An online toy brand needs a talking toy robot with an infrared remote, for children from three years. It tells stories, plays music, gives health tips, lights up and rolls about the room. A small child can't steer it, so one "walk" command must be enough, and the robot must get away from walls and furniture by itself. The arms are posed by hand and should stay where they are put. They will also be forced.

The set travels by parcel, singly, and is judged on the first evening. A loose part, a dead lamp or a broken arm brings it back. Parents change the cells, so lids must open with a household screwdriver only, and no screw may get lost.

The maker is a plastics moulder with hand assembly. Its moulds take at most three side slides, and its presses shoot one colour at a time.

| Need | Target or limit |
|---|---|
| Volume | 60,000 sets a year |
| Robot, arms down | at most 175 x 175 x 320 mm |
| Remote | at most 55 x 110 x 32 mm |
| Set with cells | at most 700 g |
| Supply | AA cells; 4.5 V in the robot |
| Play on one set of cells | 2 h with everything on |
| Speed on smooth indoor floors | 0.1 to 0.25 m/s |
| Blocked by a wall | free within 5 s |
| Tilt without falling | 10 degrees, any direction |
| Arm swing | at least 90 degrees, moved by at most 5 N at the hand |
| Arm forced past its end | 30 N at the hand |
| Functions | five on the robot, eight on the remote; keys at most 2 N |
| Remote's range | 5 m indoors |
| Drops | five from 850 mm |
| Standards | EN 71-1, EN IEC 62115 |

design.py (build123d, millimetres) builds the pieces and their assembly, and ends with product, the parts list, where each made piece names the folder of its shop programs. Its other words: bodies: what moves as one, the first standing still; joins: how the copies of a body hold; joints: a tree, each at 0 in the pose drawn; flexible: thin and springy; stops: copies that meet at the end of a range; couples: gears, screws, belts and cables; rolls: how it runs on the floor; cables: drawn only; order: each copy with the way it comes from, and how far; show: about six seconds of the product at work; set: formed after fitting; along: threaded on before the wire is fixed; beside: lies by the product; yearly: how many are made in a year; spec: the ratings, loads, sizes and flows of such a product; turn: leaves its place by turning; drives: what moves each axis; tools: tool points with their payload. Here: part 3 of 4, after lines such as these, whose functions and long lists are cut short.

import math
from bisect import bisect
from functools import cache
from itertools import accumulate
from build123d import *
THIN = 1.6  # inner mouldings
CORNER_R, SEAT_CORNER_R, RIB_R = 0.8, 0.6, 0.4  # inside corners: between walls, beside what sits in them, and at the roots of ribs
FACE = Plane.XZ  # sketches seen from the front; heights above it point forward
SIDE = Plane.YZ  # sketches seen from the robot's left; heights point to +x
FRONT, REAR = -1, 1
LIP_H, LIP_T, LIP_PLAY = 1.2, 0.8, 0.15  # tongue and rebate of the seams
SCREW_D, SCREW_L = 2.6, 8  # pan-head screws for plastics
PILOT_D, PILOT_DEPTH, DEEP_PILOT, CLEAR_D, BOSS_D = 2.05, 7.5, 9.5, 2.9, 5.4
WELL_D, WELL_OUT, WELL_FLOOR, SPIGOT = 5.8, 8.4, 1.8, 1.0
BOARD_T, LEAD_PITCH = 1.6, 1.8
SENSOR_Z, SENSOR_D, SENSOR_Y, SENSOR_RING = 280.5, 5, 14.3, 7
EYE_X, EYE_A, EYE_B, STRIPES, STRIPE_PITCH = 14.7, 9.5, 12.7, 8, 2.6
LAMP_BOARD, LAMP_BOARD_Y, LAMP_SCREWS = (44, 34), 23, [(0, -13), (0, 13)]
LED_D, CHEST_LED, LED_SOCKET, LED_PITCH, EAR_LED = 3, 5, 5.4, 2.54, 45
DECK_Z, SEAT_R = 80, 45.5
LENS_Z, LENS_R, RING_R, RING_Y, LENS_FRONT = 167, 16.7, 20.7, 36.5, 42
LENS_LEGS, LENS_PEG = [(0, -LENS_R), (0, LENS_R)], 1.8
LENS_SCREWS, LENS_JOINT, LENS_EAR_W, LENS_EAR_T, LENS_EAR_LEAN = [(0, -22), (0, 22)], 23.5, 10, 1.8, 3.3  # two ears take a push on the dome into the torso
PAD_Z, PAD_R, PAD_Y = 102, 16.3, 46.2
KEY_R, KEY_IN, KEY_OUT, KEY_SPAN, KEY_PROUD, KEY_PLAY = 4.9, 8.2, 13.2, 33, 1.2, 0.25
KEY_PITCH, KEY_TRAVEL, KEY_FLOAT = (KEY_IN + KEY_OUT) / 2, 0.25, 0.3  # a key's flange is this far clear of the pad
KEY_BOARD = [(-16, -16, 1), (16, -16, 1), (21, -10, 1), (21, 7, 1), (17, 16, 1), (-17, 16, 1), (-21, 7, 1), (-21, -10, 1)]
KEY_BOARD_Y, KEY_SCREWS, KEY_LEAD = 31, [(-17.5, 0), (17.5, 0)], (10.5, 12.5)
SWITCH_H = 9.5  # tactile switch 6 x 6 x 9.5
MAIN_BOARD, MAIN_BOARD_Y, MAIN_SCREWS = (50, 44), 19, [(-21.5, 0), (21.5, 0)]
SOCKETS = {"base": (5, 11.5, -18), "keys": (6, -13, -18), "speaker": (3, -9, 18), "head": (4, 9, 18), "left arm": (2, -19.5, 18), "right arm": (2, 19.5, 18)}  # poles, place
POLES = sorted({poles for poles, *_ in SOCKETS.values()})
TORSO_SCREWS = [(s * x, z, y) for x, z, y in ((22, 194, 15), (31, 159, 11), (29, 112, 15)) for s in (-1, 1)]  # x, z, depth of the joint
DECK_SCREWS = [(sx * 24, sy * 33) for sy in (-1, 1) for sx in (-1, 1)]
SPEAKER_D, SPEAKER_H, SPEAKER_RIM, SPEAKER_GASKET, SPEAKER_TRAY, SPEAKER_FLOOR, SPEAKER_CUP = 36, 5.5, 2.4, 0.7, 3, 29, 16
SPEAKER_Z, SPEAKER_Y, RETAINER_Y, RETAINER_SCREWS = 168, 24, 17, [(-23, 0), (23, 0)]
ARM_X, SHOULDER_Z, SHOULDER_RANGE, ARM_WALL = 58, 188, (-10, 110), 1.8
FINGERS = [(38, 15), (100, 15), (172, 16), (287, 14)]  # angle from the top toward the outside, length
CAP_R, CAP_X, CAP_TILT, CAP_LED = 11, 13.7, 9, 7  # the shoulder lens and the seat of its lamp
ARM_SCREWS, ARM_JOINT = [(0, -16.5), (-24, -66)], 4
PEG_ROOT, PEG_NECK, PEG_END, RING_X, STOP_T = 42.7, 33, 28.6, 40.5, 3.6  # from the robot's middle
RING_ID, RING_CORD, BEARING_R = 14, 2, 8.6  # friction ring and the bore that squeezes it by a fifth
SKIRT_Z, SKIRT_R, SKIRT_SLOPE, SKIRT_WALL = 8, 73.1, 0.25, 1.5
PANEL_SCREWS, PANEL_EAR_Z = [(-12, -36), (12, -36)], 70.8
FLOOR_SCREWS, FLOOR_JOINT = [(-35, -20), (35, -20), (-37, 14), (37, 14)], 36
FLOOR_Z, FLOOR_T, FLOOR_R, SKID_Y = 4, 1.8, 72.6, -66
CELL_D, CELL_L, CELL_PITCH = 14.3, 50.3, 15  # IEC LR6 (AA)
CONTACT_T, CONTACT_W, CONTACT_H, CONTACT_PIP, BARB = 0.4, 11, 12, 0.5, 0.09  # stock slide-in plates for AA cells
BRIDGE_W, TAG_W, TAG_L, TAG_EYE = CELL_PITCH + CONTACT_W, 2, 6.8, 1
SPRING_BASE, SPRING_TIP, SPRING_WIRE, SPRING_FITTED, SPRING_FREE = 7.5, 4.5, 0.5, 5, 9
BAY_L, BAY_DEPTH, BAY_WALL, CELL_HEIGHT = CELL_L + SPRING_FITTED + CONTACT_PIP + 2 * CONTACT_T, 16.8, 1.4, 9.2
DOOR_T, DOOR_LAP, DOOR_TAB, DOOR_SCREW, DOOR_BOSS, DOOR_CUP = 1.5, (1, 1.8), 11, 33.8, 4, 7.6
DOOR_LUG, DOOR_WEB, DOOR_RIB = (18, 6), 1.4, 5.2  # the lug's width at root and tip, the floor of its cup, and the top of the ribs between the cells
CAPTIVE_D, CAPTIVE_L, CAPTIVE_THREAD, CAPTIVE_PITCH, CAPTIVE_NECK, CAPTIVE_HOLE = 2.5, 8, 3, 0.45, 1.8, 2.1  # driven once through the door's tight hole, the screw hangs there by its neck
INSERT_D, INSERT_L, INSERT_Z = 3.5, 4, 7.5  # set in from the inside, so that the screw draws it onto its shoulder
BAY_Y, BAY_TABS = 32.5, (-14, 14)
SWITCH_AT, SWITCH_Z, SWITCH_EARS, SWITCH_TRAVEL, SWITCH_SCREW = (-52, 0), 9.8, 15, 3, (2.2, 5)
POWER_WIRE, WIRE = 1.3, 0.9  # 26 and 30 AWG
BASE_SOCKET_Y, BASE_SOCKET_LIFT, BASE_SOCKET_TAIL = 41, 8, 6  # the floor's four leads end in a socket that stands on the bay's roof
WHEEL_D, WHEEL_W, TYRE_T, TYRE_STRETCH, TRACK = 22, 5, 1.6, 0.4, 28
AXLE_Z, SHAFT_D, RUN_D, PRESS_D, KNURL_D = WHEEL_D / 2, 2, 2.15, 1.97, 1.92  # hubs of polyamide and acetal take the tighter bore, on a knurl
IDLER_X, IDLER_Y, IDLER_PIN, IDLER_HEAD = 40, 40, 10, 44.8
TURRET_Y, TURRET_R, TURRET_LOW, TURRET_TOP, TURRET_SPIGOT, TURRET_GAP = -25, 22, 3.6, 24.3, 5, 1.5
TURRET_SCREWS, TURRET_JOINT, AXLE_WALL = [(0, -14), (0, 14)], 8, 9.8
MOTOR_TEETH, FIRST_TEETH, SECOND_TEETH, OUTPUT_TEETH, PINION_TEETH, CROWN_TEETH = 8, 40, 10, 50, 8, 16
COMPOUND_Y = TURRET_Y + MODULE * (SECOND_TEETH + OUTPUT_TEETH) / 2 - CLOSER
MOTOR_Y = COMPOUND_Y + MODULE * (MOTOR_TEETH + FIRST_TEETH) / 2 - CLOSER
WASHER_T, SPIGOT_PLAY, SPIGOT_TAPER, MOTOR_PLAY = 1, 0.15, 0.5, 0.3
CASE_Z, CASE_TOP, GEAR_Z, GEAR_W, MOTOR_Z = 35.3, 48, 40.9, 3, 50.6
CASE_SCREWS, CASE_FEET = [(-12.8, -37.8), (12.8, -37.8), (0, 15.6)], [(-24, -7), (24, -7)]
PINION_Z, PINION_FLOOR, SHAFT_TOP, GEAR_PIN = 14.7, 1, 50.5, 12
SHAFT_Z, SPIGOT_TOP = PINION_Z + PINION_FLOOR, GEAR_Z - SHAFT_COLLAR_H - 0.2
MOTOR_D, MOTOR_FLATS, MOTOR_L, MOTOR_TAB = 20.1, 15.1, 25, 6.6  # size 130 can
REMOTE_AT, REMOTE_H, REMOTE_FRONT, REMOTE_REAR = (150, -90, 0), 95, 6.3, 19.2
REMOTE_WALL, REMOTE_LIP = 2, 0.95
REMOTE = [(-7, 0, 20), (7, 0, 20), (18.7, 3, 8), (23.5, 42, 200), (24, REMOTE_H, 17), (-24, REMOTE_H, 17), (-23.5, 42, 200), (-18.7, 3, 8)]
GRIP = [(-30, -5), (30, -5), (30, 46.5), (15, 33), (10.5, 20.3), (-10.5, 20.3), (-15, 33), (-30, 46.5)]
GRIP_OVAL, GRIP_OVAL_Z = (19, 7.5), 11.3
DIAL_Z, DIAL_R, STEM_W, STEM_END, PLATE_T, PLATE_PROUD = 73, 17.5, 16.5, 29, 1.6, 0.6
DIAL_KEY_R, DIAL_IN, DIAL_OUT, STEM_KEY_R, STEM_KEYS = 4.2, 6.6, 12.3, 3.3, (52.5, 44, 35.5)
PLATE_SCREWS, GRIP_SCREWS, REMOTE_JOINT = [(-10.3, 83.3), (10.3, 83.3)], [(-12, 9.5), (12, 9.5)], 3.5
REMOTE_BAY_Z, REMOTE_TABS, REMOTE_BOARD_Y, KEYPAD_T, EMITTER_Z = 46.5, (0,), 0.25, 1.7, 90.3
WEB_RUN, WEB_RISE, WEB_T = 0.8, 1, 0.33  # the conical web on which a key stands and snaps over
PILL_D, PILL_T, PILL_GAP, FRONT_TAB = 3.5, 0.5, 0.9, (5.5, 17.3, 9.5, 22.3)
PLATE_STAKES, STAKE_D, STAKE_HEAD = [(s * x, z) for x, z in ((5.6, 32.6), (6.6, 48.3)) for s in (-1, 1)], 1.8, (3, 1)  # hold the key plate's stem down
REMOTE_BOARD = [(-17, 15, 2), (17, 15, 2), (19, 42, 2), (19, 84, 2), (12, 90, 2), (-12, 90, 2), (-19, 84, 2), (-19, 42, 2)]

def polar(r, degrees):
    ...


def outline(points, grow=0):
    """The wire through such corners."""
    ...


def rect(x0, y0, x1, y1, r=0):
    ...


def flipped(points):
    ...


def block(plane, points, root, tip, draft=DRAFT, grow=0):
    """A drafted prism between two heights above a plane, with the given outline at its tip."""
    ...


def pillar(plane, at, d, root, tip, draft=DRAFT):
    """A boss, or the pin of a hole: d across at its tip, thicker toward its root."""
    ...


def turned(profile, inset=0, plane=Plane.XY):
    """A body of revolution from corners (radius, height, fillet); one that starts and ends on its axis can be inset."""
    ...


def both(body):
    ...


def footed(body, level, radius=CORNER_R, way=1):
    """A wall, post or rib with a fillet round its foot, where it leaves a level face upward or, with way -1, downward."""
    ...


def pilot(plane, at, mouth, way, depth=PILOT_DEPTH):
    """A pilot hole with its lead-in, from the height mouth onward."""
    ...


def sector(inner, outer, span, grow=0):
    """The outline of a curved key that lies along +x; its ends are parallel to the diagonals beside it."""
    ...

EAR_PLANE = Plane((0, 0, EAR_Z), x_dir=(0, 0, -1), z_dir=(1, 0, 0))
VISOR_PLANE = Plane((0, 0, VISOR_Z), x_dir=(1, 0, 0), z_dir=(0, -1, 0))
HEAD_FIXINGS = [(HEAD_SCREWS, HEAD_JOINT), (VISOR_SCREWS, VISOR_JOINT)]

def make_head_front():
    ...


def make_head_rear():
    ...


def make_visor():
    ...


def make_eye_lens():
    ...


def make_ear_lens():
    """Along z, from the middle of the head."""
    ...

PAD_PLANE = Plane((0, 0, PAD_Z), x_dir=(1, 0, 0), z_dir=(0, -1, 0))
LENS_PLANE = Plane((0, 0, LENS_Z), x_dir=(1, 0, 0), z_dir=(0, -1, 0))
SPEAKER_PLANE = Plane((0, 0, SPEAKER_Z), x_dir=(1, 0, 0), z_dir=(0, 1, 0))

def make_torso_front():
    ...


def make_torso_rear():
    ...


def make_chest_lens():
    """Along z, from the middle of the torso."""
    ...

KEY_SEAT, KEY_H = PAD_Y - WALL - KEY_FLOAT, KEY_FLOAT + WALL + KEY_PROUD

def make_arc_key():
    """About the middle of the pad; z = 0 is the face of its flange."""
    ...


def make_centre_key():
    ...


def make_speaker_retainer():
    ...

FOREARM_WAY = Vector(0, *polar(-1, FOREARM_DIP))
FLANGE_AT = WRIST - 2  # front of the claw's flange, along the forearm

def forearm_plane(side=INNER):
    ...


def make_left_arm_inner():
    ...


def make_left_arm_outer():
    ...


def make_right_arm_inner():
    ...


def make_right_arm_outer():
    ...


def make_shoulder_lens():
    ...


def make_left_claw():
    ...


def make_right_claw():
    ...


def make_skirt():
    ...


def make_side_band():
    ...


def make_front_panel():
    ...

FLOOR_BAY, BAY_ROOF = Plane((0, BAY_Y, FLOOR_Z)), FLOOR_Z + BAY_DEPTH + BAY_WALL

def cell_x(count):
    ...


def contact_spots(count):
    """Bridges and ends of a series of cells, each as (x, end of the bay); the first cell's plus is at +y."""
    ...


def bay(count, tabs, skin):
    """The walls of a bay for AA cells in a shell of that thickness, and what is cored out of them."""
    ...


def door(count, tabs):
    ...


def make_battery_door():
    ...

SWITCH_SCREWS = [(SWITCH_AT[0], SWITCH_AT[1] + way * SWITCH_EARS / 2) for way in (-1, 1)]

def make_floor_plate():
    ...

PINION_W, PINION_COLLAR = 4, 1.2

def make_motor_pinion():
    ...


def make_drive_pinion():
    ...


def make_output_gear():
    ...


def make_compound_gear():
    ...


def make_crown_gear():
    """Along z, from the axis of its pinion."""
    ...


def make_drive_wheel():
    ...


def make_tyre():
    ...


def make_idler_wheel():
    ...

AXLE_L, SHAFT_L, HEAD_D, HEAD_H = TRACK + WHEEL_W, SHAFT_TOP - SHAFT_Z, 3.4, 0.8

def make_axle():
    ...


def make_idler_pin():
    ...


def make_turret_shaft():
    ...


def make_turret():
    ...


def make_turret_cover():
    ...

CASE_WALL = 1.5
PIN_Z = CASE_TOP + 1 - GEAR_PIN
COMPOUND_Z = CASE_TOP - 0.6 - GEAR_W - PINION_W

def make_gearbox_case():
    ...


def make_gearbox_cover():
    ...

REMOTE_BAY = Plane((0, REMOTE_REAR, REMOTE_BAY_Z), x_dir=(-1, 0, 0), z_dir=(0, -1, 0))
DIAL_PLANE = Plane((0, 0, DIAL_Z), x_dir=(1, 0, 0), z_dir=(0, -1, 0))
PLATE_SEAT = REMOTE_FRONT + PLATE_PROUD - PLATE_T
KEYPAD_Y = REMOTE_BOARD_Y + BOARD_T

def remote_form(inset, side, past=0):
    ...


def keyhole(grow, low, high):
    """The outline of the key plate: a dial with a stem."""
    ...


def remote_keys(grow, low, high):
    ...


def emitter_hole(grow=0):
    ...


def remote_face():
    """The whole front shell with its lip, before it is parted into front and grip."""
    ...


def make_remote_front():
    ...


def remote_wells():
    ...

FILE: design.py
def make_remote_rear():
    walls, hollows = bay(2, REMOTE_TABS, REMOTE_WALL)
    ribs = [block(FACE, rect(x - 0.6, STEM_END, x + 0.6, DIAL_Z), BAY_DEPTH + 1 - REMOTE_REAR, REMOTE_BOARD_Y) for x in (-12, 0, 12)]  # carry the board
    with BuildPart() as rear:
        add(remote_form(0, REAR))
        add(remote_form(REMOTE_WALL, REAR, 1) - [REMOTE_BAY * body for body in walls], mode=Mode.SUBTRACT)
        add([REMOTE_BAY * footed(REMOTE_BAY.to_local_coords(tube), REMOTE_WALL, SEAT_CORNER_R) for tube, _ in remote_wells()])
        add([REMOTE_BAY * footed(REMOTE_BAY.to_local_coords(rib), BAY_DEPTH + BAY_WALL, RIB_R) for rib in ribs])
        add(block(FACE, REMOTE, 0.1, -LIP_H - 0.2, 0, REMOTE_LIP + LIP_PLAY - REMOTE_WALL) - block(FACE, REMOTE, 1, -2, 0, -REMOTE_WALL - 0.3), mode=Mode.SUBTRACT)
        add([REMOTE_BAY * body for body in hollows], mode=Mode.SUBTRACT)
        add([emitter_hole(), *(cut for _, cuts in remote_wells() for cut in cuts)], mode=Mode.SUBTRACT)
    return rear.part


def make_remote_door():
    return door(2, REMOTE_TABS)


def make_remote_grip():
    oval = rect(-GRIP_OVAL[0] / 2, GRIP_OVAL_Z - GRIP_OVAL[1] / 2, GRIP_OVAL[0] / 2, GRIP_OVAL_Z + GRIP_OVAL[1] / 2, GRIP_OVAL[1] / 2 - 0.2)
    with BuildPart() as grip:
        add(remote_face())
        add(block(FACE, GRIP, -3, 10, 0, -0.05), mode=Mode.INTERSECT)
        add(block(FACE, oval, REMOTE_FRONT - 0.5, 10, 0, 0.5) - block(FACE, oval, 0, 11, 0, -0.5), mode=Mode.SUBTRACT)
        add([pillar(FACE, at, BOSS_D, REMOTE_FRONT - 1, -REMOTE_JOINT) for at in GRIP_SCREWS])
        add([pilot(FACE, at, -REMOTE_JOINT, 1, 8.2) for at in GRIP_SCREWS], mode=Mode.SUBTRACT)
    return grip.part


def make_remote_key_plate(staked=True):
    """Its four studs are moulded straight, and hot-staked behind the front shell's ledge."""
    ledge, (head_d, head_h) = KEYPAD_Y + KEYPAD_T, STAKE_HEAD
    head_d, head_h = (head_d, head_h) if staked else (STAKE_D, head_h * (head_d / STAKE_D) ** 2)
    with BuildPart() as plate:
        add(keyhole(0, PLATE_SEAT, PLATE_SEAT + PLATE_T))
        fillet(plate.edges().group_by(Axis.Y)[0], 0.6)
        add(remote_keys(KEY_PLAY, 0, 10), mode=Mode.SUBTRACT)
        add([pillar(FACE, at, BOSS_D - 0.15, PLATE_SEAT, -REMOTE_JOINT) for at in PLATE_SCREWS])
        add([pilot(FACE, at, -REMOTE_JOINT, 1, 8.8) for at in PLATE_SCREWS], mode=Mode.SUBTRACT)
        for at in PLATE_STAKES:
            add([pillar(FACE, at, STAKE_D, PLATE_SEAT, ledge, 0), pillar(FACE, at, head_d, ledge, ledge - head_h, 0)])
    return plate.part


REMOTE_KEYS = [(x, DIAL_Z + z) for x, z in [(0, 0), *(polar((DIAL_IN + DIAL_OUT) / 2, a) for a in (0, 90, 180, 270))]] + [(0, z) for z in STEM_KEYS]


def key_cones(*levels):
    """For each key of the remote, a body through its outline at levels of (growth, height)."""
    arc = Solid.make_loft([Plane.XY.offset(h) * sector(DIAL_IN, DIAL_OUT, KEY_SPAN, grow).outer_wire() for grow, h in levels], ruled=True)
    rounds = [turned([(0, levels[0][1]), *((r + grow, h) for grow, h in levels), (0, levels[-1][1])], plane=Plane((0, 0, z), (1, 0, 0), FACE.z_dir))
              for r, z in ((DIAL_KEY_R, DIAL_Z), *((STEM_KEY_R, z) for z in STEM_KEYS))]
    return [DIAL_PLANE * arc.rotate(Axis.Z, a) for a in (0, 90, 180, 270)] + rounds


def make_remote_keypad():
    top, slope = KEYPAD_Y + KEYPAD_T, WEB_RISE / WEB_RUN
    shoulder, drop, foot = top + WEB_RISE, WEB_T * math.hypot(1, slope), WEB_RUN - 0.2
    rooms = key_cones((foot, KEYPAD_Y - 1), (foot, shoulder - drop - foot * slope), (-0.1, shoulder - drop + 0.1 * slope))
    with BuildPart() as keypad:
        add(keyhole(0, KEYPAD_Y, top))
        add(key_cones((WEB_RUN, top), (0, shoulder)))
        add([key.fillet(0.6, key.edges().group_by(Axis.Y)[0]) for key in remote_keys(0, shoulder, PLATE_SEAT + PLATE_T + KEY_PROUD)])
        add(rooms, mode=Mode.SUBTRACT)  # leaves the webs
        add([pillar(FACE, at, PILL_D, shoulder, KEYPAD_Y + PILL_GAP + PILL_T, 0) for at in REMOTE_KEYS])  # carry the pills
        add([block(FACE, rect(-0.4, STEM_KEYS[-1], 0.4, DIAL_Z + DIAL_R + 1), 0, KEYPAD_Y + 0.3, 0), block(FACE, rect(-DIAL_OUT, DIAL_Z - 0.4, DIAL_OUT, DIAL_Z + 0.4), 0, KEYPAD_Y + 0.3, 0)], mode=Mode.SUBTRACT)  # air ways
        add([block(Plane(FACE.from_local_coords((x, z, 0)), (x, 0, z - DIAL_Z), (0, -1, 0)), rect(-2.1, -2.9, 8, 2.9, 2), 0, 10, 0) for x, z in PLATE_SCREWS], mode=Mode.SUBTRACT)
        room = STAKE_HEAD[0] / 2 + 0.2
        add([block(FACE, rect(x - math.copysign(room, x), z - room, 2 * x, z + room, room - 0.1), 0, top + 1, 0) for x, z in PLATE_STAKES], mode=Mode.SUBTRACT)
    return keypad.part


# ================================================================ Boards

def centred(size, r=2):
    return rect(-size[0] / 2, -size[1] / 2, size[0] / 2, size[1] / 2, r)


def lamp_holes(*spots):
    return [((x + way * LED_PITCH / 2, y), 0.9) for x, y in spots for way in (-1, 1)]


def bare_board(edge, holes):
    with BuildPart() as board:
        with BuildSketch():
            add(Face(outline(edge)))
            for at, d in holes:
                with Locations(at):
                    Circle(d / 2, mode=Mode.SUBTRACT)
        extrude(amount=BOARD_T)
    return board.part


EYE_LAMPS = [(-EYE_X, 0), (EYE_X, 0)]
KEY_SPOTS, KEY_TURNS = [(0, 0), *(polar(KEY_PITCH, a) for a in (0, 90, 180, 270))], (90, 90, 0, 90, 0)
REMOTE_TAGS, TAG_HOLE = [(-x, REMOTE_BAY_Z - (BAY_L - CONTACT_T) / 2) for x, _ in contact_spots(2)[1]], 2.3


def make_main_board():
    return bare_board(centred(MAIN_BOARD), [(at, CLEAR_D) for at in MAIN_SCREWS] + [(at, LENS_PEG) for at in LENS_LEGS] + lamp_holes((0, 0)))


def make_key_board():
    return bare_board(KEY_BOARD, [(at, CLEAR_D) for at in KEY_SCREWS])


def make_lamp_board():
    return bare_board(centred(LAMP_BOARD, 4), [(at, CLEAR_D) for at in LAMP_SCREWS] + lamp_holes(*EYE_LAMPS))


def make_remote_board():
    return bare_board(REMOTE_BOARD, [(at, BOSS_D + 0.2) for at in PLATE_SCREWS] + [(at, TAG_HOLE) for at in REMOTE_TAGS])


# ================================================================ Bought parts

BASE = Align.CENTER, Align.CENTER, Align.MIN
TOP = Align.CENTER, Align.CENTER, Align.MAX


def make_screw(d=SCREW_D, length=SCREW_L):
    with BuildPart() as screw:
        add(turned([(0, -length), (0.1 * d, -length), (d / 2, 0.8 * d - length), (d / 2, 0), (0.945 * d, 0), (0.945 * d, 0.48 * d), (0.63 * d, 0.83 * d), (0, 0.83 * d)]))
        with Locations((0, 0, 0.83 * d)):
            for turn in (0, 90):
                Box(d, d / 5, d / 2, rotation=(0, 0, turn), align=TOP, mode=Mode.SUBTRACT)
    return screw.part


def make_door_screw():
    r, neck, shoulder = CAPTIVE_D / 2, CAPTIVE_NECK / 2, CAPTIVE_THREAD - CAPTIVE_L
    with BuildPart() as screw:
        add(turned([(0, -CAPTIVE_L), (r - 0.3, -CAPTIVE_L), (r, 0.3 - CAPTIVE_L), (r, shoulder), (neck, shoulder), (neck, 0), (CAPTIVE_D, 0), (CAPTIVE_D, 0.9), (1.45, 2.1), (0, 2.1)]))
        with Locations((0, 0, 2.1)):
            for turn in (0, 90):
                Box(CAPTIVE_D, CAPTIVE_D / 5, CAPTIVE_D / 2, rotation=(0, 0, turn), align=TOP, mode=Mode.SUBTRACT)
    return screw.part


def make_door_insert():
    with BuildPart() as insert:
        Cylinder(INSERT_D / 2, INSERT_L, align=TOP)
        Hole(CAPTIVE_D / 2)
    return insert.part


def contact(width, pips=(), springs=(), tag=False):
    """A slide-in battery contact: a plate with barbed edges, a pip for each plus pole and a clinched conical spring for each minus pole."""
    x, y = width / 2, CONTACT_H / 2
    half = [(x, -y, 0.8), (x, 0.9 - y), (x + BARB, 1.3 - y), (x, 1.7 - y), (x, y - 1.7), (x + BARB, y - 1.3), (x, y - 0.9), (x, y, 0.8)]
    half += [(TAG_W / 2, y), (TAG_W / 2, y + TAG_L, 0.8)] * tag
    coil = [(SPRING_BASE / 2 - SPRING_WIRE, 0), (SPRING_BASE / 2, 0), (SPRING_TIP / 2, SPRING_FITTED), (SPRING_TIP / 2 - SPRING_WIRE, SPRING_FITTED)]
    with BuildPart() as plate:
        extrude(Face(outline(half + flipped(half))), CONTACT_T, (0, 0, 1))
        if tag:
            with Locations((0, y + TAG_L - TAG_EYE - 0.1)):
                Cylinder(TAG_EYE / 2, 2, mode=Mode.SUBTRACT)
        for at in pips:
            with Locations((at, 0, CONTACT_T)):
                Cone(2.2, 1.7, CONTACT_PIP, align=BASE)
        for at in springs:
            with Locations((at, 0, CONTACT_T)):
                add(turned(coil))
                with GridLocations(1, SPRING_BASE - SPRING_WIRE, 1, 2):
                    Box(1.5, 1.6, SPRING_WIRE + CONTACT_T, align=BASE)  # lugs clinched over the first coil
    return plate.part


def make_bridge_contact():
    return contact(BRIDGE_W, pips=[CELL_PITCH / 2], springs=[-CELL_PITCH / 2])


def make_end_contact():
    return contact(CONTACT_W, pips=[0], tag=True)


def make_spring_contact():
    return contact(CONTACT_W, springs=[0], tag=True)


def make_carbon_pill():
    with BuildPart() as pill:
        Cylinder(PILL_D / 2, PILL_T, align=BASE)
    return pill.part


def make_gear_pin():
    with BuildPart() as pin:
        Cylinder(SHAFT_D / 2, GEAR_PIN, align=BASE)
        chamfer(pin.edges().filter_by(GeomType.CIRCLE), 0.2)
    return pin.part


def make_thrust_washer():
    with BuildPart() as washer:
        Cylinder(5, WASHER_T, align=BASE)
        Hole(2.65)
    return washer.part


def make_friction_ring():
    with BuildPart() as ring:
        Torus((RING_ID + RING_CORD) / 2, RING_CORD / 2)
    return ring.part


def make_cell():
    with BuildPart() as cell:
        Cylinder(CELL_D / 2, CELL_L - 1.2, align=BASE)
        chamfer(cell.edges().filter_by(GeomType.CIRCLE), 0.45)
        Cylinder(2.55, CELL_L, align=BASE)
    return cell.part


def make_led(d=LED_D):
    tip = 1.72 * d
    with BuildPart() as led:
        add(turned([(0, 0), (d / 2 + 0.4, 0), (d / 2 + 0.4, 1), (d / 2, 1), (d / 2, tip, d / 2 - 0.1), (0, tip)]))
        with GridLocations(LED_PITCH, 1, 2, 1):
            Box(0.5, 0.5, 4, align=TOP)
    return led.part


def make_receiver():
    with BuildPart() as receiver:
        Box(6, 6.6, 3, align=TOP)
        add(turned([(0, 0), (SENSOR_D / 2 - 0.1, 0), (SENSOR_D / 2 - 0.1, 2.6, 2), (0, 2.6)]))
        with Locations(*[(k * LED_PITCH, -5.3, -2) for k in (-1, 0, 1)]):
            Box(0.5, 4, 0.4)
    return receiver.part


PLUG_PITCH, SOCKET_H, PLUG_H = 2, 6, 8  # JST PH


def make_socket(poles):
    with BuildPart() as socket:
        Box(PLUG_PITCH * poles + 1.9, 4.5, SOCKET_H, align=BASE)
        with Locations((0, 0, 1.5)):
            Box(PLUG_PITCH * poles + 0.9, 3.5, SOCKET_H, align=BASE, mode=Mode.SUBTRACT)
        with Locations((0, -2, 2.5)):
            Box(PLUG_PITCH * poles - 2.8, 2, SOCKET_H, align=BASE, mode=Mode.SUBTRACT)  # keyway
    return socket.part

def make_base_socket():
    with BuildPart() as socket:
        add(make_socket(4))
        Box(PLUG_PITCH * 4 + 1.9, 4.5, BASE_SOCKET_TAIL, align=TOP)  # holds the crimps
    return socket.part


def make_plug(poles):
    with BuildPart() as plug:
        with Locations((0, 0, 1.5)):
            Box(PLUG_PITCH * poles + 0.85, 3.45, PLUG_H - 1.5, align=BASE)
        with Locations((0, -1.75, 2.7)):
            Box(PLUG_PITCH * poles - 3, 1, PLUG_H - 2.7, align=BASE)  # key
    return plug.part


def make_motor():
    with BuildPart() as motor:
        for top, length, less in ((0, MOTOR_L - 5, 0), (5 - MOTOR_L, 5, 1)):  # can and end cap
            with BuildSketch(Plane.XY.offset(top)):
                Circle((MOTOR_D - less) / 2)
                Rectangle(MOTOR_D + 1, MOTOR_FLATS - less, mode=Mode.INTERSECT)
            extrude(amount=-length)
        fillet(motor.faces().sort_by(Axis.Z)[-1].edges(), 0.9)
        Cylinder(3.05, 1.6, align=BASE)
        Cylinder(SHAFT_D / 2 + 0.02, 5.2, mode=Mode.SUBTRACT)
        with Locations((0, 0, -MOTOR_L)):
            Cylinder(3.05, 1.5, align=TOP)
            with GridLocations(2 * MOTOR_TAB, 1, 2, 1):
                Box(0.4, 2, 3, align=TOP)
    return motor.part


def make_motor_shaft():
    with BuildPart() as shaft:
        with Locations((0, 0, -2.5)):
            Cylinder(SHAFT_D / 2, 11.5, align=BASE)
        chamfer(shaft.edges().group_by(Axis.Z)[-1], 0.2)
    return shaft.part


SPEAKER_TAGS = (SPEAKER_CUP + SPEAKER_FLOOR) / 4


def make_speaker_basket():
    rim, floor, top = SPEAKER_D / 2 - SPEAKER_RIM - 0.8, SPEAKER_FLOOR / 2, -SPEAKER_GASKET
    with BuildPart() as basket:
        add(turned([(0, -SPEAKER_TRAY - 0.5), (floor + 0.4, -SPEAKER_TRAY - 0.5), (rim + 0.5, top - 0.5), (SPEAKER_D / 2, top - 0.5), (SPEAKER_D / 2, top), (rim, top), (floor, -SPEAKER_TRAY), (0, -SPEAKER_TRAY)]))
        with PolarLocations(SPEAKER_TAGS, 6):
            Hole(1.5)
        with Locations((0, 0, -SPEAKER_H)):
            Cylinder(SPEAKER_CUP / 2, SPEAKER_H - SPEAKER_TRAY, align=BASE)  # the magnet in its cup
        fillet(basket.edges().group_by(Axis.Z)[0], 0.5)
    return basket.part


def make_speaker_cone():
    edge, top, dome, roll, low = SPEAKER_D / 2 - SPEAKER_RIM, -SPEAKER_GASKET, 0.36 * SPEAKER_CUP, 0.07 * SPEAKER_D, 0.6 - SPEAKER_TRAY
    with BuildPart() as cone:
        with BuildSketch(Plane.XZ):
            with BuildLine():
                for up in (0, 0.25):
                    Line((edge - 0.02, top + up), (edge - 0.8, top + up))
                    ThreePointArc((edge - 0.8, top + up), (edge - 0.8 - roll / 2, top + up + 0.1 * roll), (edge - 0.8 - roll, top + up))
                    Line((edge - 0.8 - roll, top + up), (dome, low + up))
                    ThreePointArc((dome, low + up), (dome / 2, low + up + 0.19 * dome), (0, low + up + dome / 4))
                Line((edge - 0.02, top), (edge - 0.02, top + 0.25))
                Line((0, low + dome / 4), (0, low + dome / 4 + 0.25))
            make_face()
        revolve(axis=Axis.Z)
    return cone.part


def make_speaker_gasket():
    with BuildPart() as gasket:
        Cylinder(SPEAKER_D / 2, SPEAKER_GASKET, align=TOP)
        Hole(SPEAKER_D / 2 - SPEAKER_RIM)
    return gasket.part


def make_speaker_terminals():
    with BuildPart() as terminals:
        with Locations((0, -SPEAKER_TAGS, -SPEAKER_TRAY - 0.5)):
            Box(0.38 * SPEAKER_CUP, (SPEAKER_FLOOR - SPEAKER_CUP) / 2 - 0.6, 0.6, align=TOP)
            with GridLocations(0.2 * SPEAKER_CUP, 1, 2, 1):
                Cylinder(0.08 * SPEAKER_CUP, 0.8, align=TOP)  # solder
    return terminals.part


def make_key_switch():
    leg = [(2.7, 1), (3.4, 1), (3.4, 0), (4.5, 0), (4.5, 0.3), (3.7, 0.3), (3.7, 1.3), (2.7, 1.3)]
    with BuildPart() as switch:
        Box(6, 6, 3.1, align=BASE)
        Box(5.7, 5.7, 3.5, align=BASE)
        with GridLocations(4.56, 4.56, 2, 2):
            Cylinder(0.42, 3.7, align=BASE)  # pegs that rivet the cover on
        with Locations((0, 0, 2.2)):
            Cylinder(1.85, 2, align=BASE, mode=Mode.SUBTRACT)
        add([body for y in (-2.25, 2.25) for body in both(block(FACE, leg, y - 0.35, y + 0.35, 0))])
    return switch.part


def make_key_button():
    with BuildPart() as button:
        with Locations((0, 0, 2.7)):
            Cylinder(1.75, SWITCH_H - 2.7, align=BASE)
        chamfer(button.edges().group_by(Axis.Z)[-1], 0.15)
    return button.part


def make_power_switch():
    """z = 0 is the face of its ears; the lever points down and slides along x."""
    with BuildPart() as switch:
        Box(SWITCH_EARS + 4.5, 5.7, 0.4, align=BASE)
        Box(10.4, 5.7, 5, align=BASE)
        Box(3.2 + SWITCH_TRAVEL, 3.2, 1.1, align=BASE, mode=Mode.SUBTRACT)
        with GridLocations(SWITCH_EARS, 1, 2, 1):
            Hole(1.2)
        with Locations(*[(3 * k, 0, 5) for k in (-1, 0, 1)]):
            Box(0.4, 1.5, 3, align=BASE)
    return switch.part


def make_power_lever():
    with BuildPart() as lever:
        with Locations((-SWITCH_TRAVEL / 2, 0, 1.05)):
            Box(3, 3, 8.05, align=TOP)
    return lever.part


# ================================================================ Places

def stand(plane, at, height, way=1, turn=0):
    """A place over a spot of a plane; its z points with the plane's, or against it."""
    return Plane(plane.from_local_coords((*at, height)), plane.x_dir, plane.z_dir * way).location * Rot(0, 0, turn)


def bay_seat(x, end, depth=0):
    """A place on a cell's axis in a bay, so far from the end wall and facing away from it."""
    return Plane((x, end * (BAY_L / 2 - depth), CELL_HEIGHT), x_dir=(end, 0, 0), z_dir=(0, -end, 0)).location


def minus_ends(count, depth):
    return [bay_seat(x, -(-1) ** k, depth) for k, x in enumerate(cell_x(count))]


FLAT = Plane.XY
LEFT_ARM, RIGHT_ARM = Pos(ARM_X, 0, SHOULDER_Z), Pos(-ARM_X, 0, SHOULDER_Z)
ARM_SIDES = [LEFT_ARM, RIGHT_ARM * Rot(0, 0, 180)]
EAR_SIDES = [Rot(0, 0, turn) * EAR_PLANE.location for turn in (0, 180)]
WRIST_PLACE = Plane(forearm_plane().from_local_coords((0, 0, FLANGE_AT)), (1, 0, 0), FOREARM_WAY).location
MAIN_PLANE = Plane((0, -MAIN_BOARD_Y, LENS_Z), x_dir=(-1, 0, 0), z_dir=(0, 1, 0))
KEY_PLANE, LAMP_PLANE = PAD_PLANE.offset(KEY_BOARD_Y - BOARD_T), VISOR_PLANE.offset(LAMP_BOARD_Y - BOARD_T)
KEY_PLACES = [stand(KEY_PLANE, at, BOARD_T, turn=turn) for at, turn in zip(KEY_SPOTS, KEY_TURNS)]
SWITCH_PLACE, SPEAKER_PLACE = stand(FLAT, SWITCH_AT, SWITCH_Z, turn=90), stand(SPEAKER_PLANE, (0, 0), SPEAKER_Y)
TURRET_PLACE, MOTOR_PLACE = Pos(0, TURRET_Y), stand(FLAT, (0, MOTOR_Y), MOTOR_Z, -1)
AXLE_SPOT, WHEEL_X = (TURRET_Y, AXLE_Z), (TRACK - WHEEL_W) / 2
BASE_SOCKET_PLACE = Pos(0, BASE_SOCKET_Y, BAY_ROOF + BASE_SOCKET_LIFT + BASE_SOCKET_TAIL)
REMOTE_PLACE = Pos(REMOTE_AT)
PILL_PLACES = [stand(FACE, at, KEYPAD_Y + PILL_GAP) for at in REMOTE_KEYS]
BAYS = [(FLOOR_BAY.location, 3), (REMOTE_PLACE * REMOTE_BAY.location, 2)]

if __name__ == "__main__":
    screw, small_screw, led, wheel, tyre, cell = make_screw(), make_screw(*SWITCH_SCREW), make_led(), make_drive_wheel(), make_tyre(), make_cell()
    band, ear_lens, shoulder_lens, arc_key, ring = make_side_band(), make_ear_lens(), make_shoulder_lens(), make_arc_key(), make_friction_ring()
    bridge, end_contact, spring_contact, idler, idler_pin = make_bridge_contact(), make_end_contact(), make_spring_contact(), make_idler_wheel(), make_idler_pin()
    key_switch, key_button, door_screw, insert, pill = make_key_switch(), make_key_button(), make_door_screw(), make_door_insert(), make_carbon_pill()
    sockets = {poles: [stand(MAIN_PLANE, at, BOARD_T) for count, *at in SOCKETS.values() if count == poles] for poles in POLES}
    assembly = Compound(children=[
        Location() * make_floor_plate(),  # Floor plate-1
        Location() * make_skirt(),  # Skirt-1
        Location() * make_front_panel(),  # Front panel-1
        *[Rot(0, 0, turn) * band for turn in (0, 180)],  # Side band
        *[stand(FLAT, at, PANEL_EAR_Z - 1.5, -1) * screw for at in PANEL_SCREWS],  # Panel screw
        *[stand(FLAT, at, FLOOR_JOINT - WELL_FLOOR, -1) * screw for at in FLOOR_SCREWS],  # Floor screw
        *[stand(FLAT, at, DECK_Z - SKIRT_WALL, -1) * screw for at in DECK_SCREWS],  # Deck screw
        *[stand(SIDE, (IDLER_Y, AXLE_Z), x) * idler for x in (IDLER_X, -IDLER_X)],  # Idler wheel
        *[stand(SIDE, (IDLER_Y, AXLE_Z), way * IDLER_HEAD, -way) * idler_pin for way in (1, -1)],  # Idler pin
        SWITCH_PLACE * make_power_switch(),  # Power switch-1
        SWITCH_PLACE * make_power_lever(),  # Power lever-1
        *[stand(FLAT, at, SWITCH_Z + 0.4) * small_screw for at in SWITCH_SCREWS],  # Switch screw
        BASE_SOCKET_PLACE * make_base_socket(),  # Base socket-1
        BASE_SOCKET_PLACE * make_plug(4),  # Base plug-1

        FLOOR_BAY.location * make_battery_door(),  # Battery door-1
        *[place * stand(FLAT, (0, DOOR_SCREW), DOOR_BOSS - DOOR_WEB, -1) * door_screw for place, _ in BAYS],  # Door screw
        *[place * stand(FLAT, (0, DOOR_SCREW), INSERT_Z + INSERT_L) * insert for place, _ in BAYS],  # Door insert
        *[place * bay_seat(x, end) * Rot(0, 0, 180 * (end < 0)) * bridge for place, count in BAYS for x, end in contact_spots(count)[0]],  # Bridge contact
        *[place * bay_seat(*contact_spots(count)[1][0]) * end_contact for place, count in BAYS],  # End contact
        *[place * bay_seat(*contact_spots(count)[1][1]) * spring_contact for place, count in BAYS],  # Spring contact
        *[place * seat * cell for place, count in BAYS for seat in minus_ends(count, CONTACT_T + SPRING_FITTED)],  # Cell

        Location() * make_gearbox_case(),  # Gearbox case-1
        Location() * make_gearbox_cover(),  # Gearbox cover-1
        *[stand(FLAT, at, CASE_TOP + CASE_WALL) * screw for at in CASE_SCREWS],  # Gearbox screw
        *[stand(FLAT, at, CASE_Z + CASE_WALL) * screw for at in CASE_FEET],  # Foot screw
        MOTOR_PLACE * make_motor(),  # Motor-1
        MOTOR_PLACE * make_motor_shaft(),  # Motor shaft-1
        stand(FLAT, (0, MOTOR_Y), COMPOUND_Z + PINION_W - 0.7, turn=90 + 180 / MOTOR_TEETH) * make_motor_pinion(),  # Motor pinion-1
        Pos(0, COMPOUND_Y, PIN_Z) * make_gear_pin(),  # Gear pin-1
        stand(FLAT, (0, COMPOUND_Y), COMPOUND_Z, turn=90) * make_compound_gear(),  # Compound gear-1
        stand(FLAT, (0, TURRET_Y), GEAR_Z, turn=90 + 180 / OUTPUT_TEETH) * make_output_gear(),  # Output gear-1
        Pos(0, TURRET_Y, SHAFT_Z) * make_turret_shaft(),  # Turret shaft-1
        Pos(0, TURRET_Y, PINION_Z) * make_drive_pinion(),  # Drive pinion-1
        Pos(0, TURRET_Y, TURRET_TOP) * make_thrust_washer(),  # Thrust washer-1
        TURRET_PLACE * make_turret(),  # Turret-1
        TURRET_PLACE * make_turret_cover(),  # Turret cover-1
        *[TURRET_PLACE * stand(FLAT, at, TURRET_JOINT - WELL_FLOOR, -1) * screw for at in TURRET_SCREWS],  # Turret screw
        stand(SIDE, AXLE_SPOT, -AXLE_L / 2) * make_axle(),  # Axle-1
        stand(SIDE, AXLE_SPOT, 0) * make_crown_gear(),  # Crown gear-1
        *[stand(SIDE, AXLE_SPOT, way * WHEEL_X, way) * wheel for way in (1, -1)],  # Drive wheel
        *[stand(SIDE, AXLE_SPOT, way * WHEEL_X, way) * tyre for way in (1, -1)],  # Tyre

        Location() * make_torso_front(),  # Torso front-1
        Location() * make_torso_rear(),  # Torso rear-1
        *[stand(FACE, (x, z), joint - WELL_FLOOR, -1) * screw for x, z, joint in TORSO_SCREWS],  # Torso screw
        LENS_PLANE.location * make_chest_lens(),  # Chest lens-1
        *[stand(LENS_PLANE, at, LENS_JOINT - LENS_EAR_T, -1) * screw for at in LENS_SCREWS],  # Lens screw
        stand(PAD_PLANE, (0, 0), KEY_SEAT) * make_centre_key(),  # Centre key-1
        *[stand(PAD_PLANE, (0, 0), KEY_SEAT, turn=turn) * arc_key for turn in (0, 90, 180, 270)],  # Arc key
        KEY_PLANE.location * make_key_board(),  # Key board-1
        *[place * key_switch for place in KEY_PLACES],  # Key switch
        *[place * key_button for place in KEY_PLACES],  # Key button
        *[stand(KEY_PLANE, at, 0, -1) * screw for at in KEY_SCREWS],  # Key board screw
        MAIN_PLANE.location * make_main_board(),  # Main board-1
        stand(MAIN_PLANE, (0, 0), 0, -1) * make_led(CHEST_LED),  # Chest lamp-1
        *[place * make_socket(2) for place in sockets[2]],  # Socket 2 way
        *[place * make_plug(2) for place in sockets[2]],  # Plug 2 way
        sockets[3][0] * make_socket(3),  # Socket 3 way-1
        sockets[3][0] * make_plug(3),  # Plug 3 way-1
        sockets[4][0] * make_socket(4),  # Socket 4 way-1
        sockets[4][0] * make_plug(4),  # Plug 4 way-1
        sockets[5][0] * make_socket(5),  # Socket 5 way-1
        sockets[5][0] * make_plug(5),  # Plug 5 way-1
        sockets[6][0] * make_socket(6),  # Socket 6 way-1
        sockets[6][0] * make_plug(6),  # Plug 6 way-1
        *[stand(MAIN_PLANE, at, BOARD_T) * screw for at in MAIN_SCREWS],  # Main board screw
        SPEAKER_PLACE * make_speaker_basket(),  # Speaker basket-1
        SPEAKER_PLACE * make_speaker_cone(),  # Speaker cone-1
        SPEAKER_PLACE * make_speaker_gasket(),  # Speaker gasket-1
        SPEAKER_PLACE * make_speaker_terminals(),  # Speaker terminals-1
        stand(SPEAKER_PLANE, (0, 0), RETAINER_Y) * make_speaker_retainer(),  # Speaker retainer-1
        *[stand(SPEAKER_PLANE, at, RETAINER_Y - THIN, -1) * screw for at in RETAINER_SCREWS],  # Retainer screw

        Location() * make_head_front(),  # Head front-1
        Location() * make_head_rear(),  # Head rear-1
        *[stand(FACE, at, joint - WELL_FLOOR, -1) * screw for spots, joint in HEAD_FIXINGS for at in spots],  # Head screw
        Location() * make_visor(),  # Visor-1
        Location() * make_eye_lens(),  # Eye lens-1
        LAMP_PLANE.location * make_lamp_board(),  # Lamp board-1
        *[stand(LAMP_PLANE, at, BOARD_T) * led for at in EYE_LAMPS],  # Eye lamp
        *[stand(LAMP_PLANE, at, 0, -1) * screw for at in LAMP_SCREWS],  # Lamp board screw
        stand(FACE, (0, SENSOR_Z), SENSOR_Y) * make_receiver(),  # Receiver-1
        *[place * ear_lens for place in EAR_SIDES],  # Ear lens
        *[place * Pos(0, 0, EAR_LED - 1) * led for place in EAR_SIDES],  # Ear lamp

        LEFT_ARM * make_left_arm_inner(),  # Left arm inner-1
        LEFT_ARM * make_left_arm_outer(),  # Left arm outer-1
        LEFT_ARM * WRIST_PLACE * make_left_claw(),  # Left claw-1
        RIGHT_ARM * make_right_arm_inner(),  # Right arm inner-1
        RIGHT_ARM * make_right_arm_outer(),  # Right arm outer-1
        RIGHT_ARM * WRIST_PLACE * make_right_claw(),  # Right claw-1
        *[place * shoulder_lens for place in ARM_SIDES],  # Shoulder lens
        *[place * stand(SIDE, (0, 0), CAP_LED - 1) * led for place in ARM_SIDES],  # Shoulder lamp
        *[arm * stand(SIDE, at, way * (ARM_JOINT - WELL_FLOOR), -way) * screw for arm, way in ((LEFT_ARM, 1), (RIGHT_ARM, -1)) for at in ARM_SCREWS],  # Arm screw
        *[stand(SIDE, (0, SHOULDER_Z), x) * ring for x in (RING_X, -RING_X)],  # Friction ring

        REMOTE_PLACE * make_remote_rear(),  # Remote rear-1
        REMOTE_PLACE * make_remote_front(),  # Remote front-1
        REMOTE_PLACE * make_remote_grip(),  # Remote grip-1
        REMOTE_PLACE * make_remote_key_plate(),  # Remote key plate-1
        REMOTE_PLACE * make_remote_keypad(),  # Remote keypad-1
        *[REMOTE_PLACE * place * pill for place in PILL_PLACES],  # Carbon pill
        REMOTE_PLACE * stand(FACE, (0, 0), REMOTE_BOARD_Y) * make_remote_board(),  # Remote board-1
        REMOTE_PLACE * Pos(0, 0, EMITTER_Z) * led,  # Infrared emitter-1
        REMOTE_PLACE * REMOTE_BAY.location * make_remote_door(),  # Remote door-1
        *[REMOTE_PLACE * stand(FACE, at, -REMOTE_JOINT - WELL_FLOOR, -1) * screw for at in PLATE_SCREWS + GRIP_SCREWS],  # Remote screw
    ])


# ================================================================ Product

def copies(name, *numbers):
    return [f"{name}-{k}" for k in numbers]


def made(material, finish, *names):
    return {name: {"folder": name.lower().replace(" ", "_"), "material": material, "finish": finish} for name in names}


def put(names, way=None, travel=0):
    return {"put": [names] if isinstance(names, str) else names, **({"from": way, "travel": travel} if way else {})}


def hinge(name, on, moves, at, axis, **more):
    return {"name": name, "type": "hinge", "on": on, "moves": moves, "at": at, "axis": axis, **more}


def lead(d, colour, first, last, *points):
    """A wire through points of the base, or (body, point) and (body, point, direction), that leaves along first and arrives along last."""
    points = [p if isinstance(p[0], str) else ("base", p) for p in points]
    spots = [Vector(p[1]) for p in points]
    ways = [Vector(first), *(Vector(p[2]) if p[2:] else (b - a).normalized() + (c - b).normalized() for p, a, b, c in zip(points[1:], spots, spots[1:], spots[2:])), Vector(last)]
    return {"d": d, "finish": f"{colour} plastic", "through": [[p[0], [round(v, 2) for v in spot], [round(v, 3) for v in way.normalized()]] for p, spot, way in zip(points, spots, ways)]}


def plug_end(name, pin=0):
    """Where a wire leaves its plug, so many half pitches from the middle."""
    _, x, z = SOCKETS[name]
    return tuple(MAIN_PLANE.from_local_coords((x + pin * PLUG_PITCH / 2, z, BOARD_T + PLUG_H)))


def board_end(plane, at, across=0, up=0):
    """Where a wire is soldered into the back of a board."""
    return tuple(plane.from_local_coords((at[0] + across, at[1] + up, 0)))


def tag_end(k):
    """The eye of the plus or the minus tag in the robot's bay."""
    x, end = contact_spots(3)[1][k]
    return x, BAY_Y + end * (BAY_L - CONTACT_T) / 2, FLOOR_Z + CELL_HEIGHT + CONTACT_H / 2 + TAG_L - TAG_EYE - 0.1


def socket_way(pin):
    """The end of a floor lead: between the holder's cheeks and up into the base socket."""
    x, seat = pin * PLUG_PITCH / 2, BAY_ROOF + BASE_SOCKET_LIFT
    return ("base", (x, BASE_SOCKET_Y - 5.5, seat - 5.5), BEHIND), (x, BASE_SOCKET_Y, seat)


def service_loop(pin):
    """The start of a body lead: from the base plug, round a loop that lets the floor lie beside the skirt, and up through the deck."""
    side, top = pin * (POWER_WIRE + 0.1) / 2, BASE_SOCKET_PLACE.position.Z + PLUG_H
    loop = [(x, BASE_SOCKET_Y - 3 - side, z) for x, z in ((10, 53), (24, 54), (30, 60), (24, 66), (0, 63), (-21, 58), (-29, 64))]
    return [(pin * PLUG_PITCH / 2, BASE_SOCKET_Y, top), *loop, (side - 25, 31 - side, 71), (-14, 19 - side, 75), (-12, 12 - side, 88), (side - 12, 4, 112)]


def arm_steps(side, k, inward):
    return [{"group": f"shoulder lens {k}", "steps": [put(f"Shoulder lens-{k}"), put(f"Shoulder lamp-{k}", inward, 15)]},
            {"group": f"{side.lower()} arm", "steps": [put(f"{side} arm outer-1"), put(f"@shoulder lens {k}", inward, 25), put(f"{side} claw-1", inward, 25), put(f"{side} arm inner-1", inward, 30),
                                                       put(copies("Arm screw", 2 * k - 1, 2 * k), inward, 35), put(f"Friction ring-{k}", inward, 15)]}]


UP, DOWN, LEFT, RIGHT, AHEAD, BEHIND = [0, 0, 1], [0, 0, -1], [1, 0, 0], [-1, 0, 0], [0, -1, 0], [0, 1, 0]
WHITE, BLACK, NATURAL = "white plastic", "black plastic", "#efe9d8 plastic"
SCREWS = "Panel", "Floor", "Deck", "Gearbox", "Foot", "Turret", "Torso", "Lens", "Key board", "Main board", "Retainer", "Head", "Lamp board", "Arm", "Remote"
KEYS = dict(zip(("walk key", "health key", "story key", "music key", "light key"), ["Centre key-1", *copies("Arc key", 1, 2, 3, 4)]))
FLOOR_CONTACTS, REMOTE_CONTACTS = ["Bridge contact-1", "Bridge contact-2", "End contact-1", "Spring contact-1"], ["Bridge contact-3", "End contact-2", "Spring contact-2"]
BOARD_SOCKETS, BOARD_PLUGS = ([f"{part} {poles} way-{k}" for poles in POLES for k in range(1, 1 + sum(socket[0] == poles for socket in SOCKETS.values()))] for part in ("Socket", "Plug"))
PILLS = copies("Carbon pill", *range(1, len(REMOTE_KEYS) + 1))
CELL_SPRING = f"conical spring, {SPRING_FREE} free, 5 N at {SPRING_FITTED}"
MOTOR, SPEAKER = "small brushed DC motor 130, 6 V, 12500 rpm", "small loudspeaker 36 x 5.5, 8 ohm, 0.5 W"
TACT, SLIDE = "tactile switch 6 x 6 x 9.5, surface mount, 1.6 N", "slide switch with ears, screws 15 apart, 1 A"
DOOR_EDGE = BAY_L / 2 + DOOR_LAP[1]

product = {
    "name": "Talking toy robot with infrared remote",
    "yearly": 60000,
    "pieces": {
        **made("ABS", WHITE, "Head front", "Head rear", "Torso front", "Torso rear", "Arc key", "Centre key", "Speaker retainer", "Left arm inner", "Left arm outer", "Right arm inner", "Right arm outer",
               "Skirt", "Floor plate", "Battery door", "Remote front", "Remote rear", "Remote door"),
        **made("ABS", BLACK, "Left claw", "Right claw", "Front panel", "Side band", "Remote grip"),
        "Remote key plate": {"folder": "remote_key_plate", "material": "ABS", "finish": BLACK, "set": True},
        **made("ABS", "#0a0c1e plastic", "Visor"),
        **made("PC", "#10e0f0 plastic", "Eye lens", "Ear lens"),
        **made("PC", "#1890e0 plastic", "Shoulder lens"),
        **made("PC", "#101014 plastic", "Chest lens"),
        **made("PA6", NATURAL, "Compound gear", "Drive pinion", "Gearbox case", "Gearbox cover"),
        **made("acetal (POM)", WHITE, "Motor pinion", "Output gear", "Crown gear", "Turret", "Turret cover", "Drive wheel", "Idler wheel"),
        **made("TPE", "black rubber", "Tyre"),
        **made("silicone", WHITE, "Remote keypad"),
        **made("cold-heading steel C10C", "nickel", "Axle", "Turret shaft", "Idler pin"),
        **made("FR4", "green", "Main board", "Key board", "Lamp board", "Remote board"),
        **{f"{name} screw": {"bought": f"TAPPING {SCREW_D}x{SCREW_L}"} for name in SCREWS},
        "Switch screw": {"bought": "TAPPING {}x{}".format(*SWITCH_SCREW)},
        "Door screw": {"bought": f"captive pan head screw M{CAPTIVE_D}x{CAPTIVE_L}, cross recess, waisted shank", "finish": "zinc steel", "material": "steel", "grams": 0.4,
                       "threads": [{"male": True, "d": CAPTIVE_D, "pitch": CAPTIVE_PITCH, "from": [0, 0, CAPTIVE_THREAD - CAPTIVE_L], "to": [0, 0, -CAPTIVE_L]}]},
        "Door insert": {"bought": f"INSERT M{CAPTIVE_D}x{INSERT_L}"},
        **{name: {"bought": f"AA battery contact, slide-in, {kind}", "finish": "nickel", "material": "nickel-plated steel", "grams": grams} for name, kind, grams in (
            ("Bridge contact", f"twin plate with pip and {CELL_SPRING}", 1.15), ("End contact", "plus plate with solder tag", 0.45), ("Spring contact", f"minus plate with solder tag and {CELL_SPRING}", 0.6))},
        "Carbon pill": {"bought": f"conductive keypad pill {PILL_D} x {PILL_T}, carbon-filled, under 100 ohm", "finish": "black rubber", "material": "silicone", "grams": 0.006},
        **{name: {"bought": "wire-to-wire connector, 2 mm pitch, 4 way, keyed, 2 A", "finish": NATURAL, "material": "PA6", "grams": grams} for name, grams in (("Base socket", 0.5), ("Base plug", 0.2))},
        "Gear pin": {"bought": f"ISO2338 {SHAFT_D}x{GEAR_PIN}"},
        "Thrust washer": {"bought": "ISO7089 M5"},
        "Friction ring": {"bought": f"ORING {RING_ID}x{RING_CORD}"},
        "Cell": {"bought": "CELL AA", "grams": 23},  # alkaline
        "Chest lamp": {"bought": f"LED {CHEST_LED}"},
        **{name: {"bought": f"LED {LED_D}"} for name in ("Eye lamp", "Ear lamp", "Shoulder lamp", "Infrared emitter")},  # the emitter is a 940 nm diode in the same body
        "Receiver": {"bought": "infrared receiver 38 kHz, 2.7 to 5.5 V", "finish": BLACK, "material": "epoxy", "grams": 0.4},
        "Speaker basket": {"bought": SPEAKER, "finish": "zinc steel", "material": "zinc steel", "grams": 8.5},
        "Speaker cone": {"bought": SPEAKER, "finish": "black", "material": "paper or polyester film", "grams": 0.26, "flexible": True},
        "Speaker gasket": {"bought": SPEAKER, "finish": "grey", "material": "grey board", "grams": 0.15},
        "Speaker terminals": {"bought": SPEAKER, "finish": "green", "material": "epoxy board with solder pads", "grams": 0.06},
        "Motor": {"bought": MOTOR, "finish": "zinc steel", "material": "steel", "grams": 16.6},
        "Motor shaft": {"bought": MOTOR, "finish": "steel", "material": "steel", "grams": 0.3},
        "Key switch": {"bought": TACT, "finish": BLACK, "material": "PA6", "grams": 0.25},
        "Key button": {"bought": TACT, "finish": "grey plastic", "material": "POM", "grams": 0.09},
        "Power switch": {"bought": SLIDE, "finish": "zinc steel", "material": "steel", "grams": 0.9},
        "Power lever": {"bought": SLIDE, "finish": BLACK, "material": "PA6", "grams": 0.1},
        **{f"{part} {poles} way": {"bought": f"JST PH connector, {poles} way, 2 A", "finish": NATURAL, "material": "PA6", "grams": round(0.05 * poles, 2)} for part in ("Socket", "Plug") for poles in POLES},
    },
    "bodies": {
        "base": ["Floor plate-1"],
        "turret": ["Turret-1", "Turret cover-1", *copies("Turret screw", 1, 2)],
        "axle": ["Axle-1", "Crown gear-1", *copies("Drive wheel", 1, 2), *copies("Tyre", 1, 2)],
        "turret shaft": ["Turret shaft-1", "Drive pinion-1", "Output gear-1"],
        "compound gear": ["Compound gear-1"],
        "rotor": ["Motor shaft-1", "Motor pinion-1"],
        "left idler": ["Idler wheel-1"],
        "right idler": ["Idler wheel-2"],
        **{f"{side.lower()} arm": [f"{side} arm inner-1", f"{side} arm outer-1", f"{side} claw-1", f"Shoulder lens-{k}", f"Shoulder lamp-{k}", f"Friction ring-{k}", *copies("Arm screw", 2 * k - 1, 2 * k)]
           for k, side in ((1, "Left"), (2, "Right"))},
        **{name: [key, f"Key button-{k}"] for k, (name, key) in enumerate(KEYS.items(), 1)},  # a key lies loose on its button and moves with it
        "power lever": ["Power lever-1"],
    },
    "joins": [
        ["Crown gear-1", "Axle-1", "press"], *([f"Drive wheel-{k}", other, "press"] for k in (1, 2) for other in ("Axle-1", f"Tyre-{k}")),  # the tyres are stretched on
        ["Drive pinion-1", "Turret shaft-1", "press"], ["Output gear-1", "Turret shaft-1", "press"], ["Motor pinion-1", "Motor shaft-1", "press"],
        *([pin, "Floor plate-1", "press"] for pin in copies("Idler pin", 1, 2)),
        *([part, "Floor plate-1", "press"] for part in [*FLOOR_CONTACTS, "Door insert-1"]),  # the plates' barbs bite in their slots; the inserts are pressed in hot
        *([part, "Remote rear-1", "press"] for part in [*REMOTE_CONTACTS, "Door insert-2"]),
        *([part, "Remote board-1", "solder"] for part in ["Infrared emitter-1", *REMOTE_CONTACTS[1:]]),
        *(["Remote keypad-1", pill, "overmould"] for pill in PILLS),
        ["Remote key plate-1", "Remote front-1", "stake"],
        *([band, "Skirt-1", "glue"] for band in copies("Side band", 1, 2)),  # solvent cement all round the flange
        ["Base socket-1", "Floor plate-1", "glue"],
        *([part, "Main board-1", "solder"] for part in ["Chest lamp-1", *BOARD_SOCKETS]),
        *([part, "Key board-1", "solder"] for part in copies("Key switch", 1, 2, 3, 4, 5)),
        *([part, "Lamp board-1", "solder"] for part in copies("Eye lamp", 1, 2)),
        *([f"{name} lamp-{k}", f"{name} lens-{k}", "glue"] for name in ("Ear", "Shoulder") for k in (1, 2)),
        ["Receiver-1", "Head front-1", "glue"],
    ],
    "joints": [
        # Shaft, turret and axle are a differential: while the wheels roll the shaft turns in the turret, and when they are stopped it carries the turret round.
        hinge("turret shaft", "base", "turret shaft", [0, TURRET_Y, GEAR_Z], UP),
        hinge("turret", "turret shaft", "turret", [0, TURRET_Y, TURRET_TOP], UP),
        hinge("drive axle", "turret", "axle", [0, TURRET_Y, AXLE_Z], LEFT),
        hinge("compound gear", "base", "compound gear", [0, COMPOUND_Y, COMPOUND_Z], UP),
        hinge("rotor", "base", "rotor", [0, MOTOR_Y, MOTOR_Z], UP),
        hinge("left idler", "base", "left idler", [IDLER_X, IDLER_Y, AXLE_Z], LEFT),
        hinge("right idler", "base", "right idler", [-IDLER_X, IDLER_Y, AXLE_Z], LEFT),
        hinge("left shoulder", "base", "left arm", [RING_X, 0, SHOULDER_Z], RIGHT, range=list(SHOULDER_RANGE), holds_by=["Friction ring-1", "Torso front-1"]),
        hinge("right shoulder", "base", "right arm", [-RING_X, 0, SHOULDER_Z], RIGHT, range=list(SHOULDER_RANGE), holds_by=["Friction ring-2", "Torso front-1"]),
        *({"name": name, "type": "slide", "on": "base", "moves": name, "at": [x, -PAD_Y, PAD_Z + z], "axis": BEHIND, "range": [0, KEY_TRAVEL]} for name, (x, z) in zip(KEYS, KEY_SPOTS)),
        {"name": "power", "type": "slide", "on": "base", "moves": "power lever", "at": [*SWITCH_AT, SWITCH_Z], "axis": BEHIND, "range": [0, SWITCH_TRAVEL]},
    ],
    "stops": [{"joint": f"{side.lower()} shoulder", "at": end, "between": [f"{side} arm inner-1", "Torso front-1"]} for side in ("Left", "Right") for end in SHOULDER_RANGE],
    "couples": [
        {"follows": "turret", "drive": "drive axle", "ratio": CROWN_TEETH / PINION_TEETH, "between": ["Crown gear-1", "Drive pinion-1"]},
        {"follows": "compound gear", "drive": "turret shaft", "ratio": -OUTPUT_TEETH / SECOND_TEETH, "between": ["Compound gear-1", "Output gear-1"]},
        {"follows": "rotor", "drive": "compound gear", "ratio": -FIRST_TEETH / MOTOR_TEETH, "between": ["Motor pinion-1", "Compound gear-1"]},
    ],
    # On 4.5 V the motor runs free at 9000 rpm, gives 0.7 mN m at 6900 and stalls at 2.7; two stages make 25 to 1 and pass 80 % of it. The crown gear doubles it at the wheels.
    "drives": [{"joint": "turret shaft", "by": ["Motor-1", "Motor shaft-1"], "rated": 0.014, "peak": 0.054, "speed": 2160}],
    "tools": [{"on": f"{side} claw-1", "at": [round(v, 1) for v in (arm * WRIST_PLACE * Pos(0, 0, FINGERS[0][1])).position], "payload_kg": 0} for side, arm in (("Left", LEFT_ARM), ("Right", RIGHT_ARM))],
    "rolls": {"along": AHEAD, "wheels": [["drive axle", "Tyre-1"], ["drive axle", "Tyre-2"], ["left idler", "Idler wheel-1"], ["right idler", "Idler wheel-2"]], "driven_by": "drive axle"},
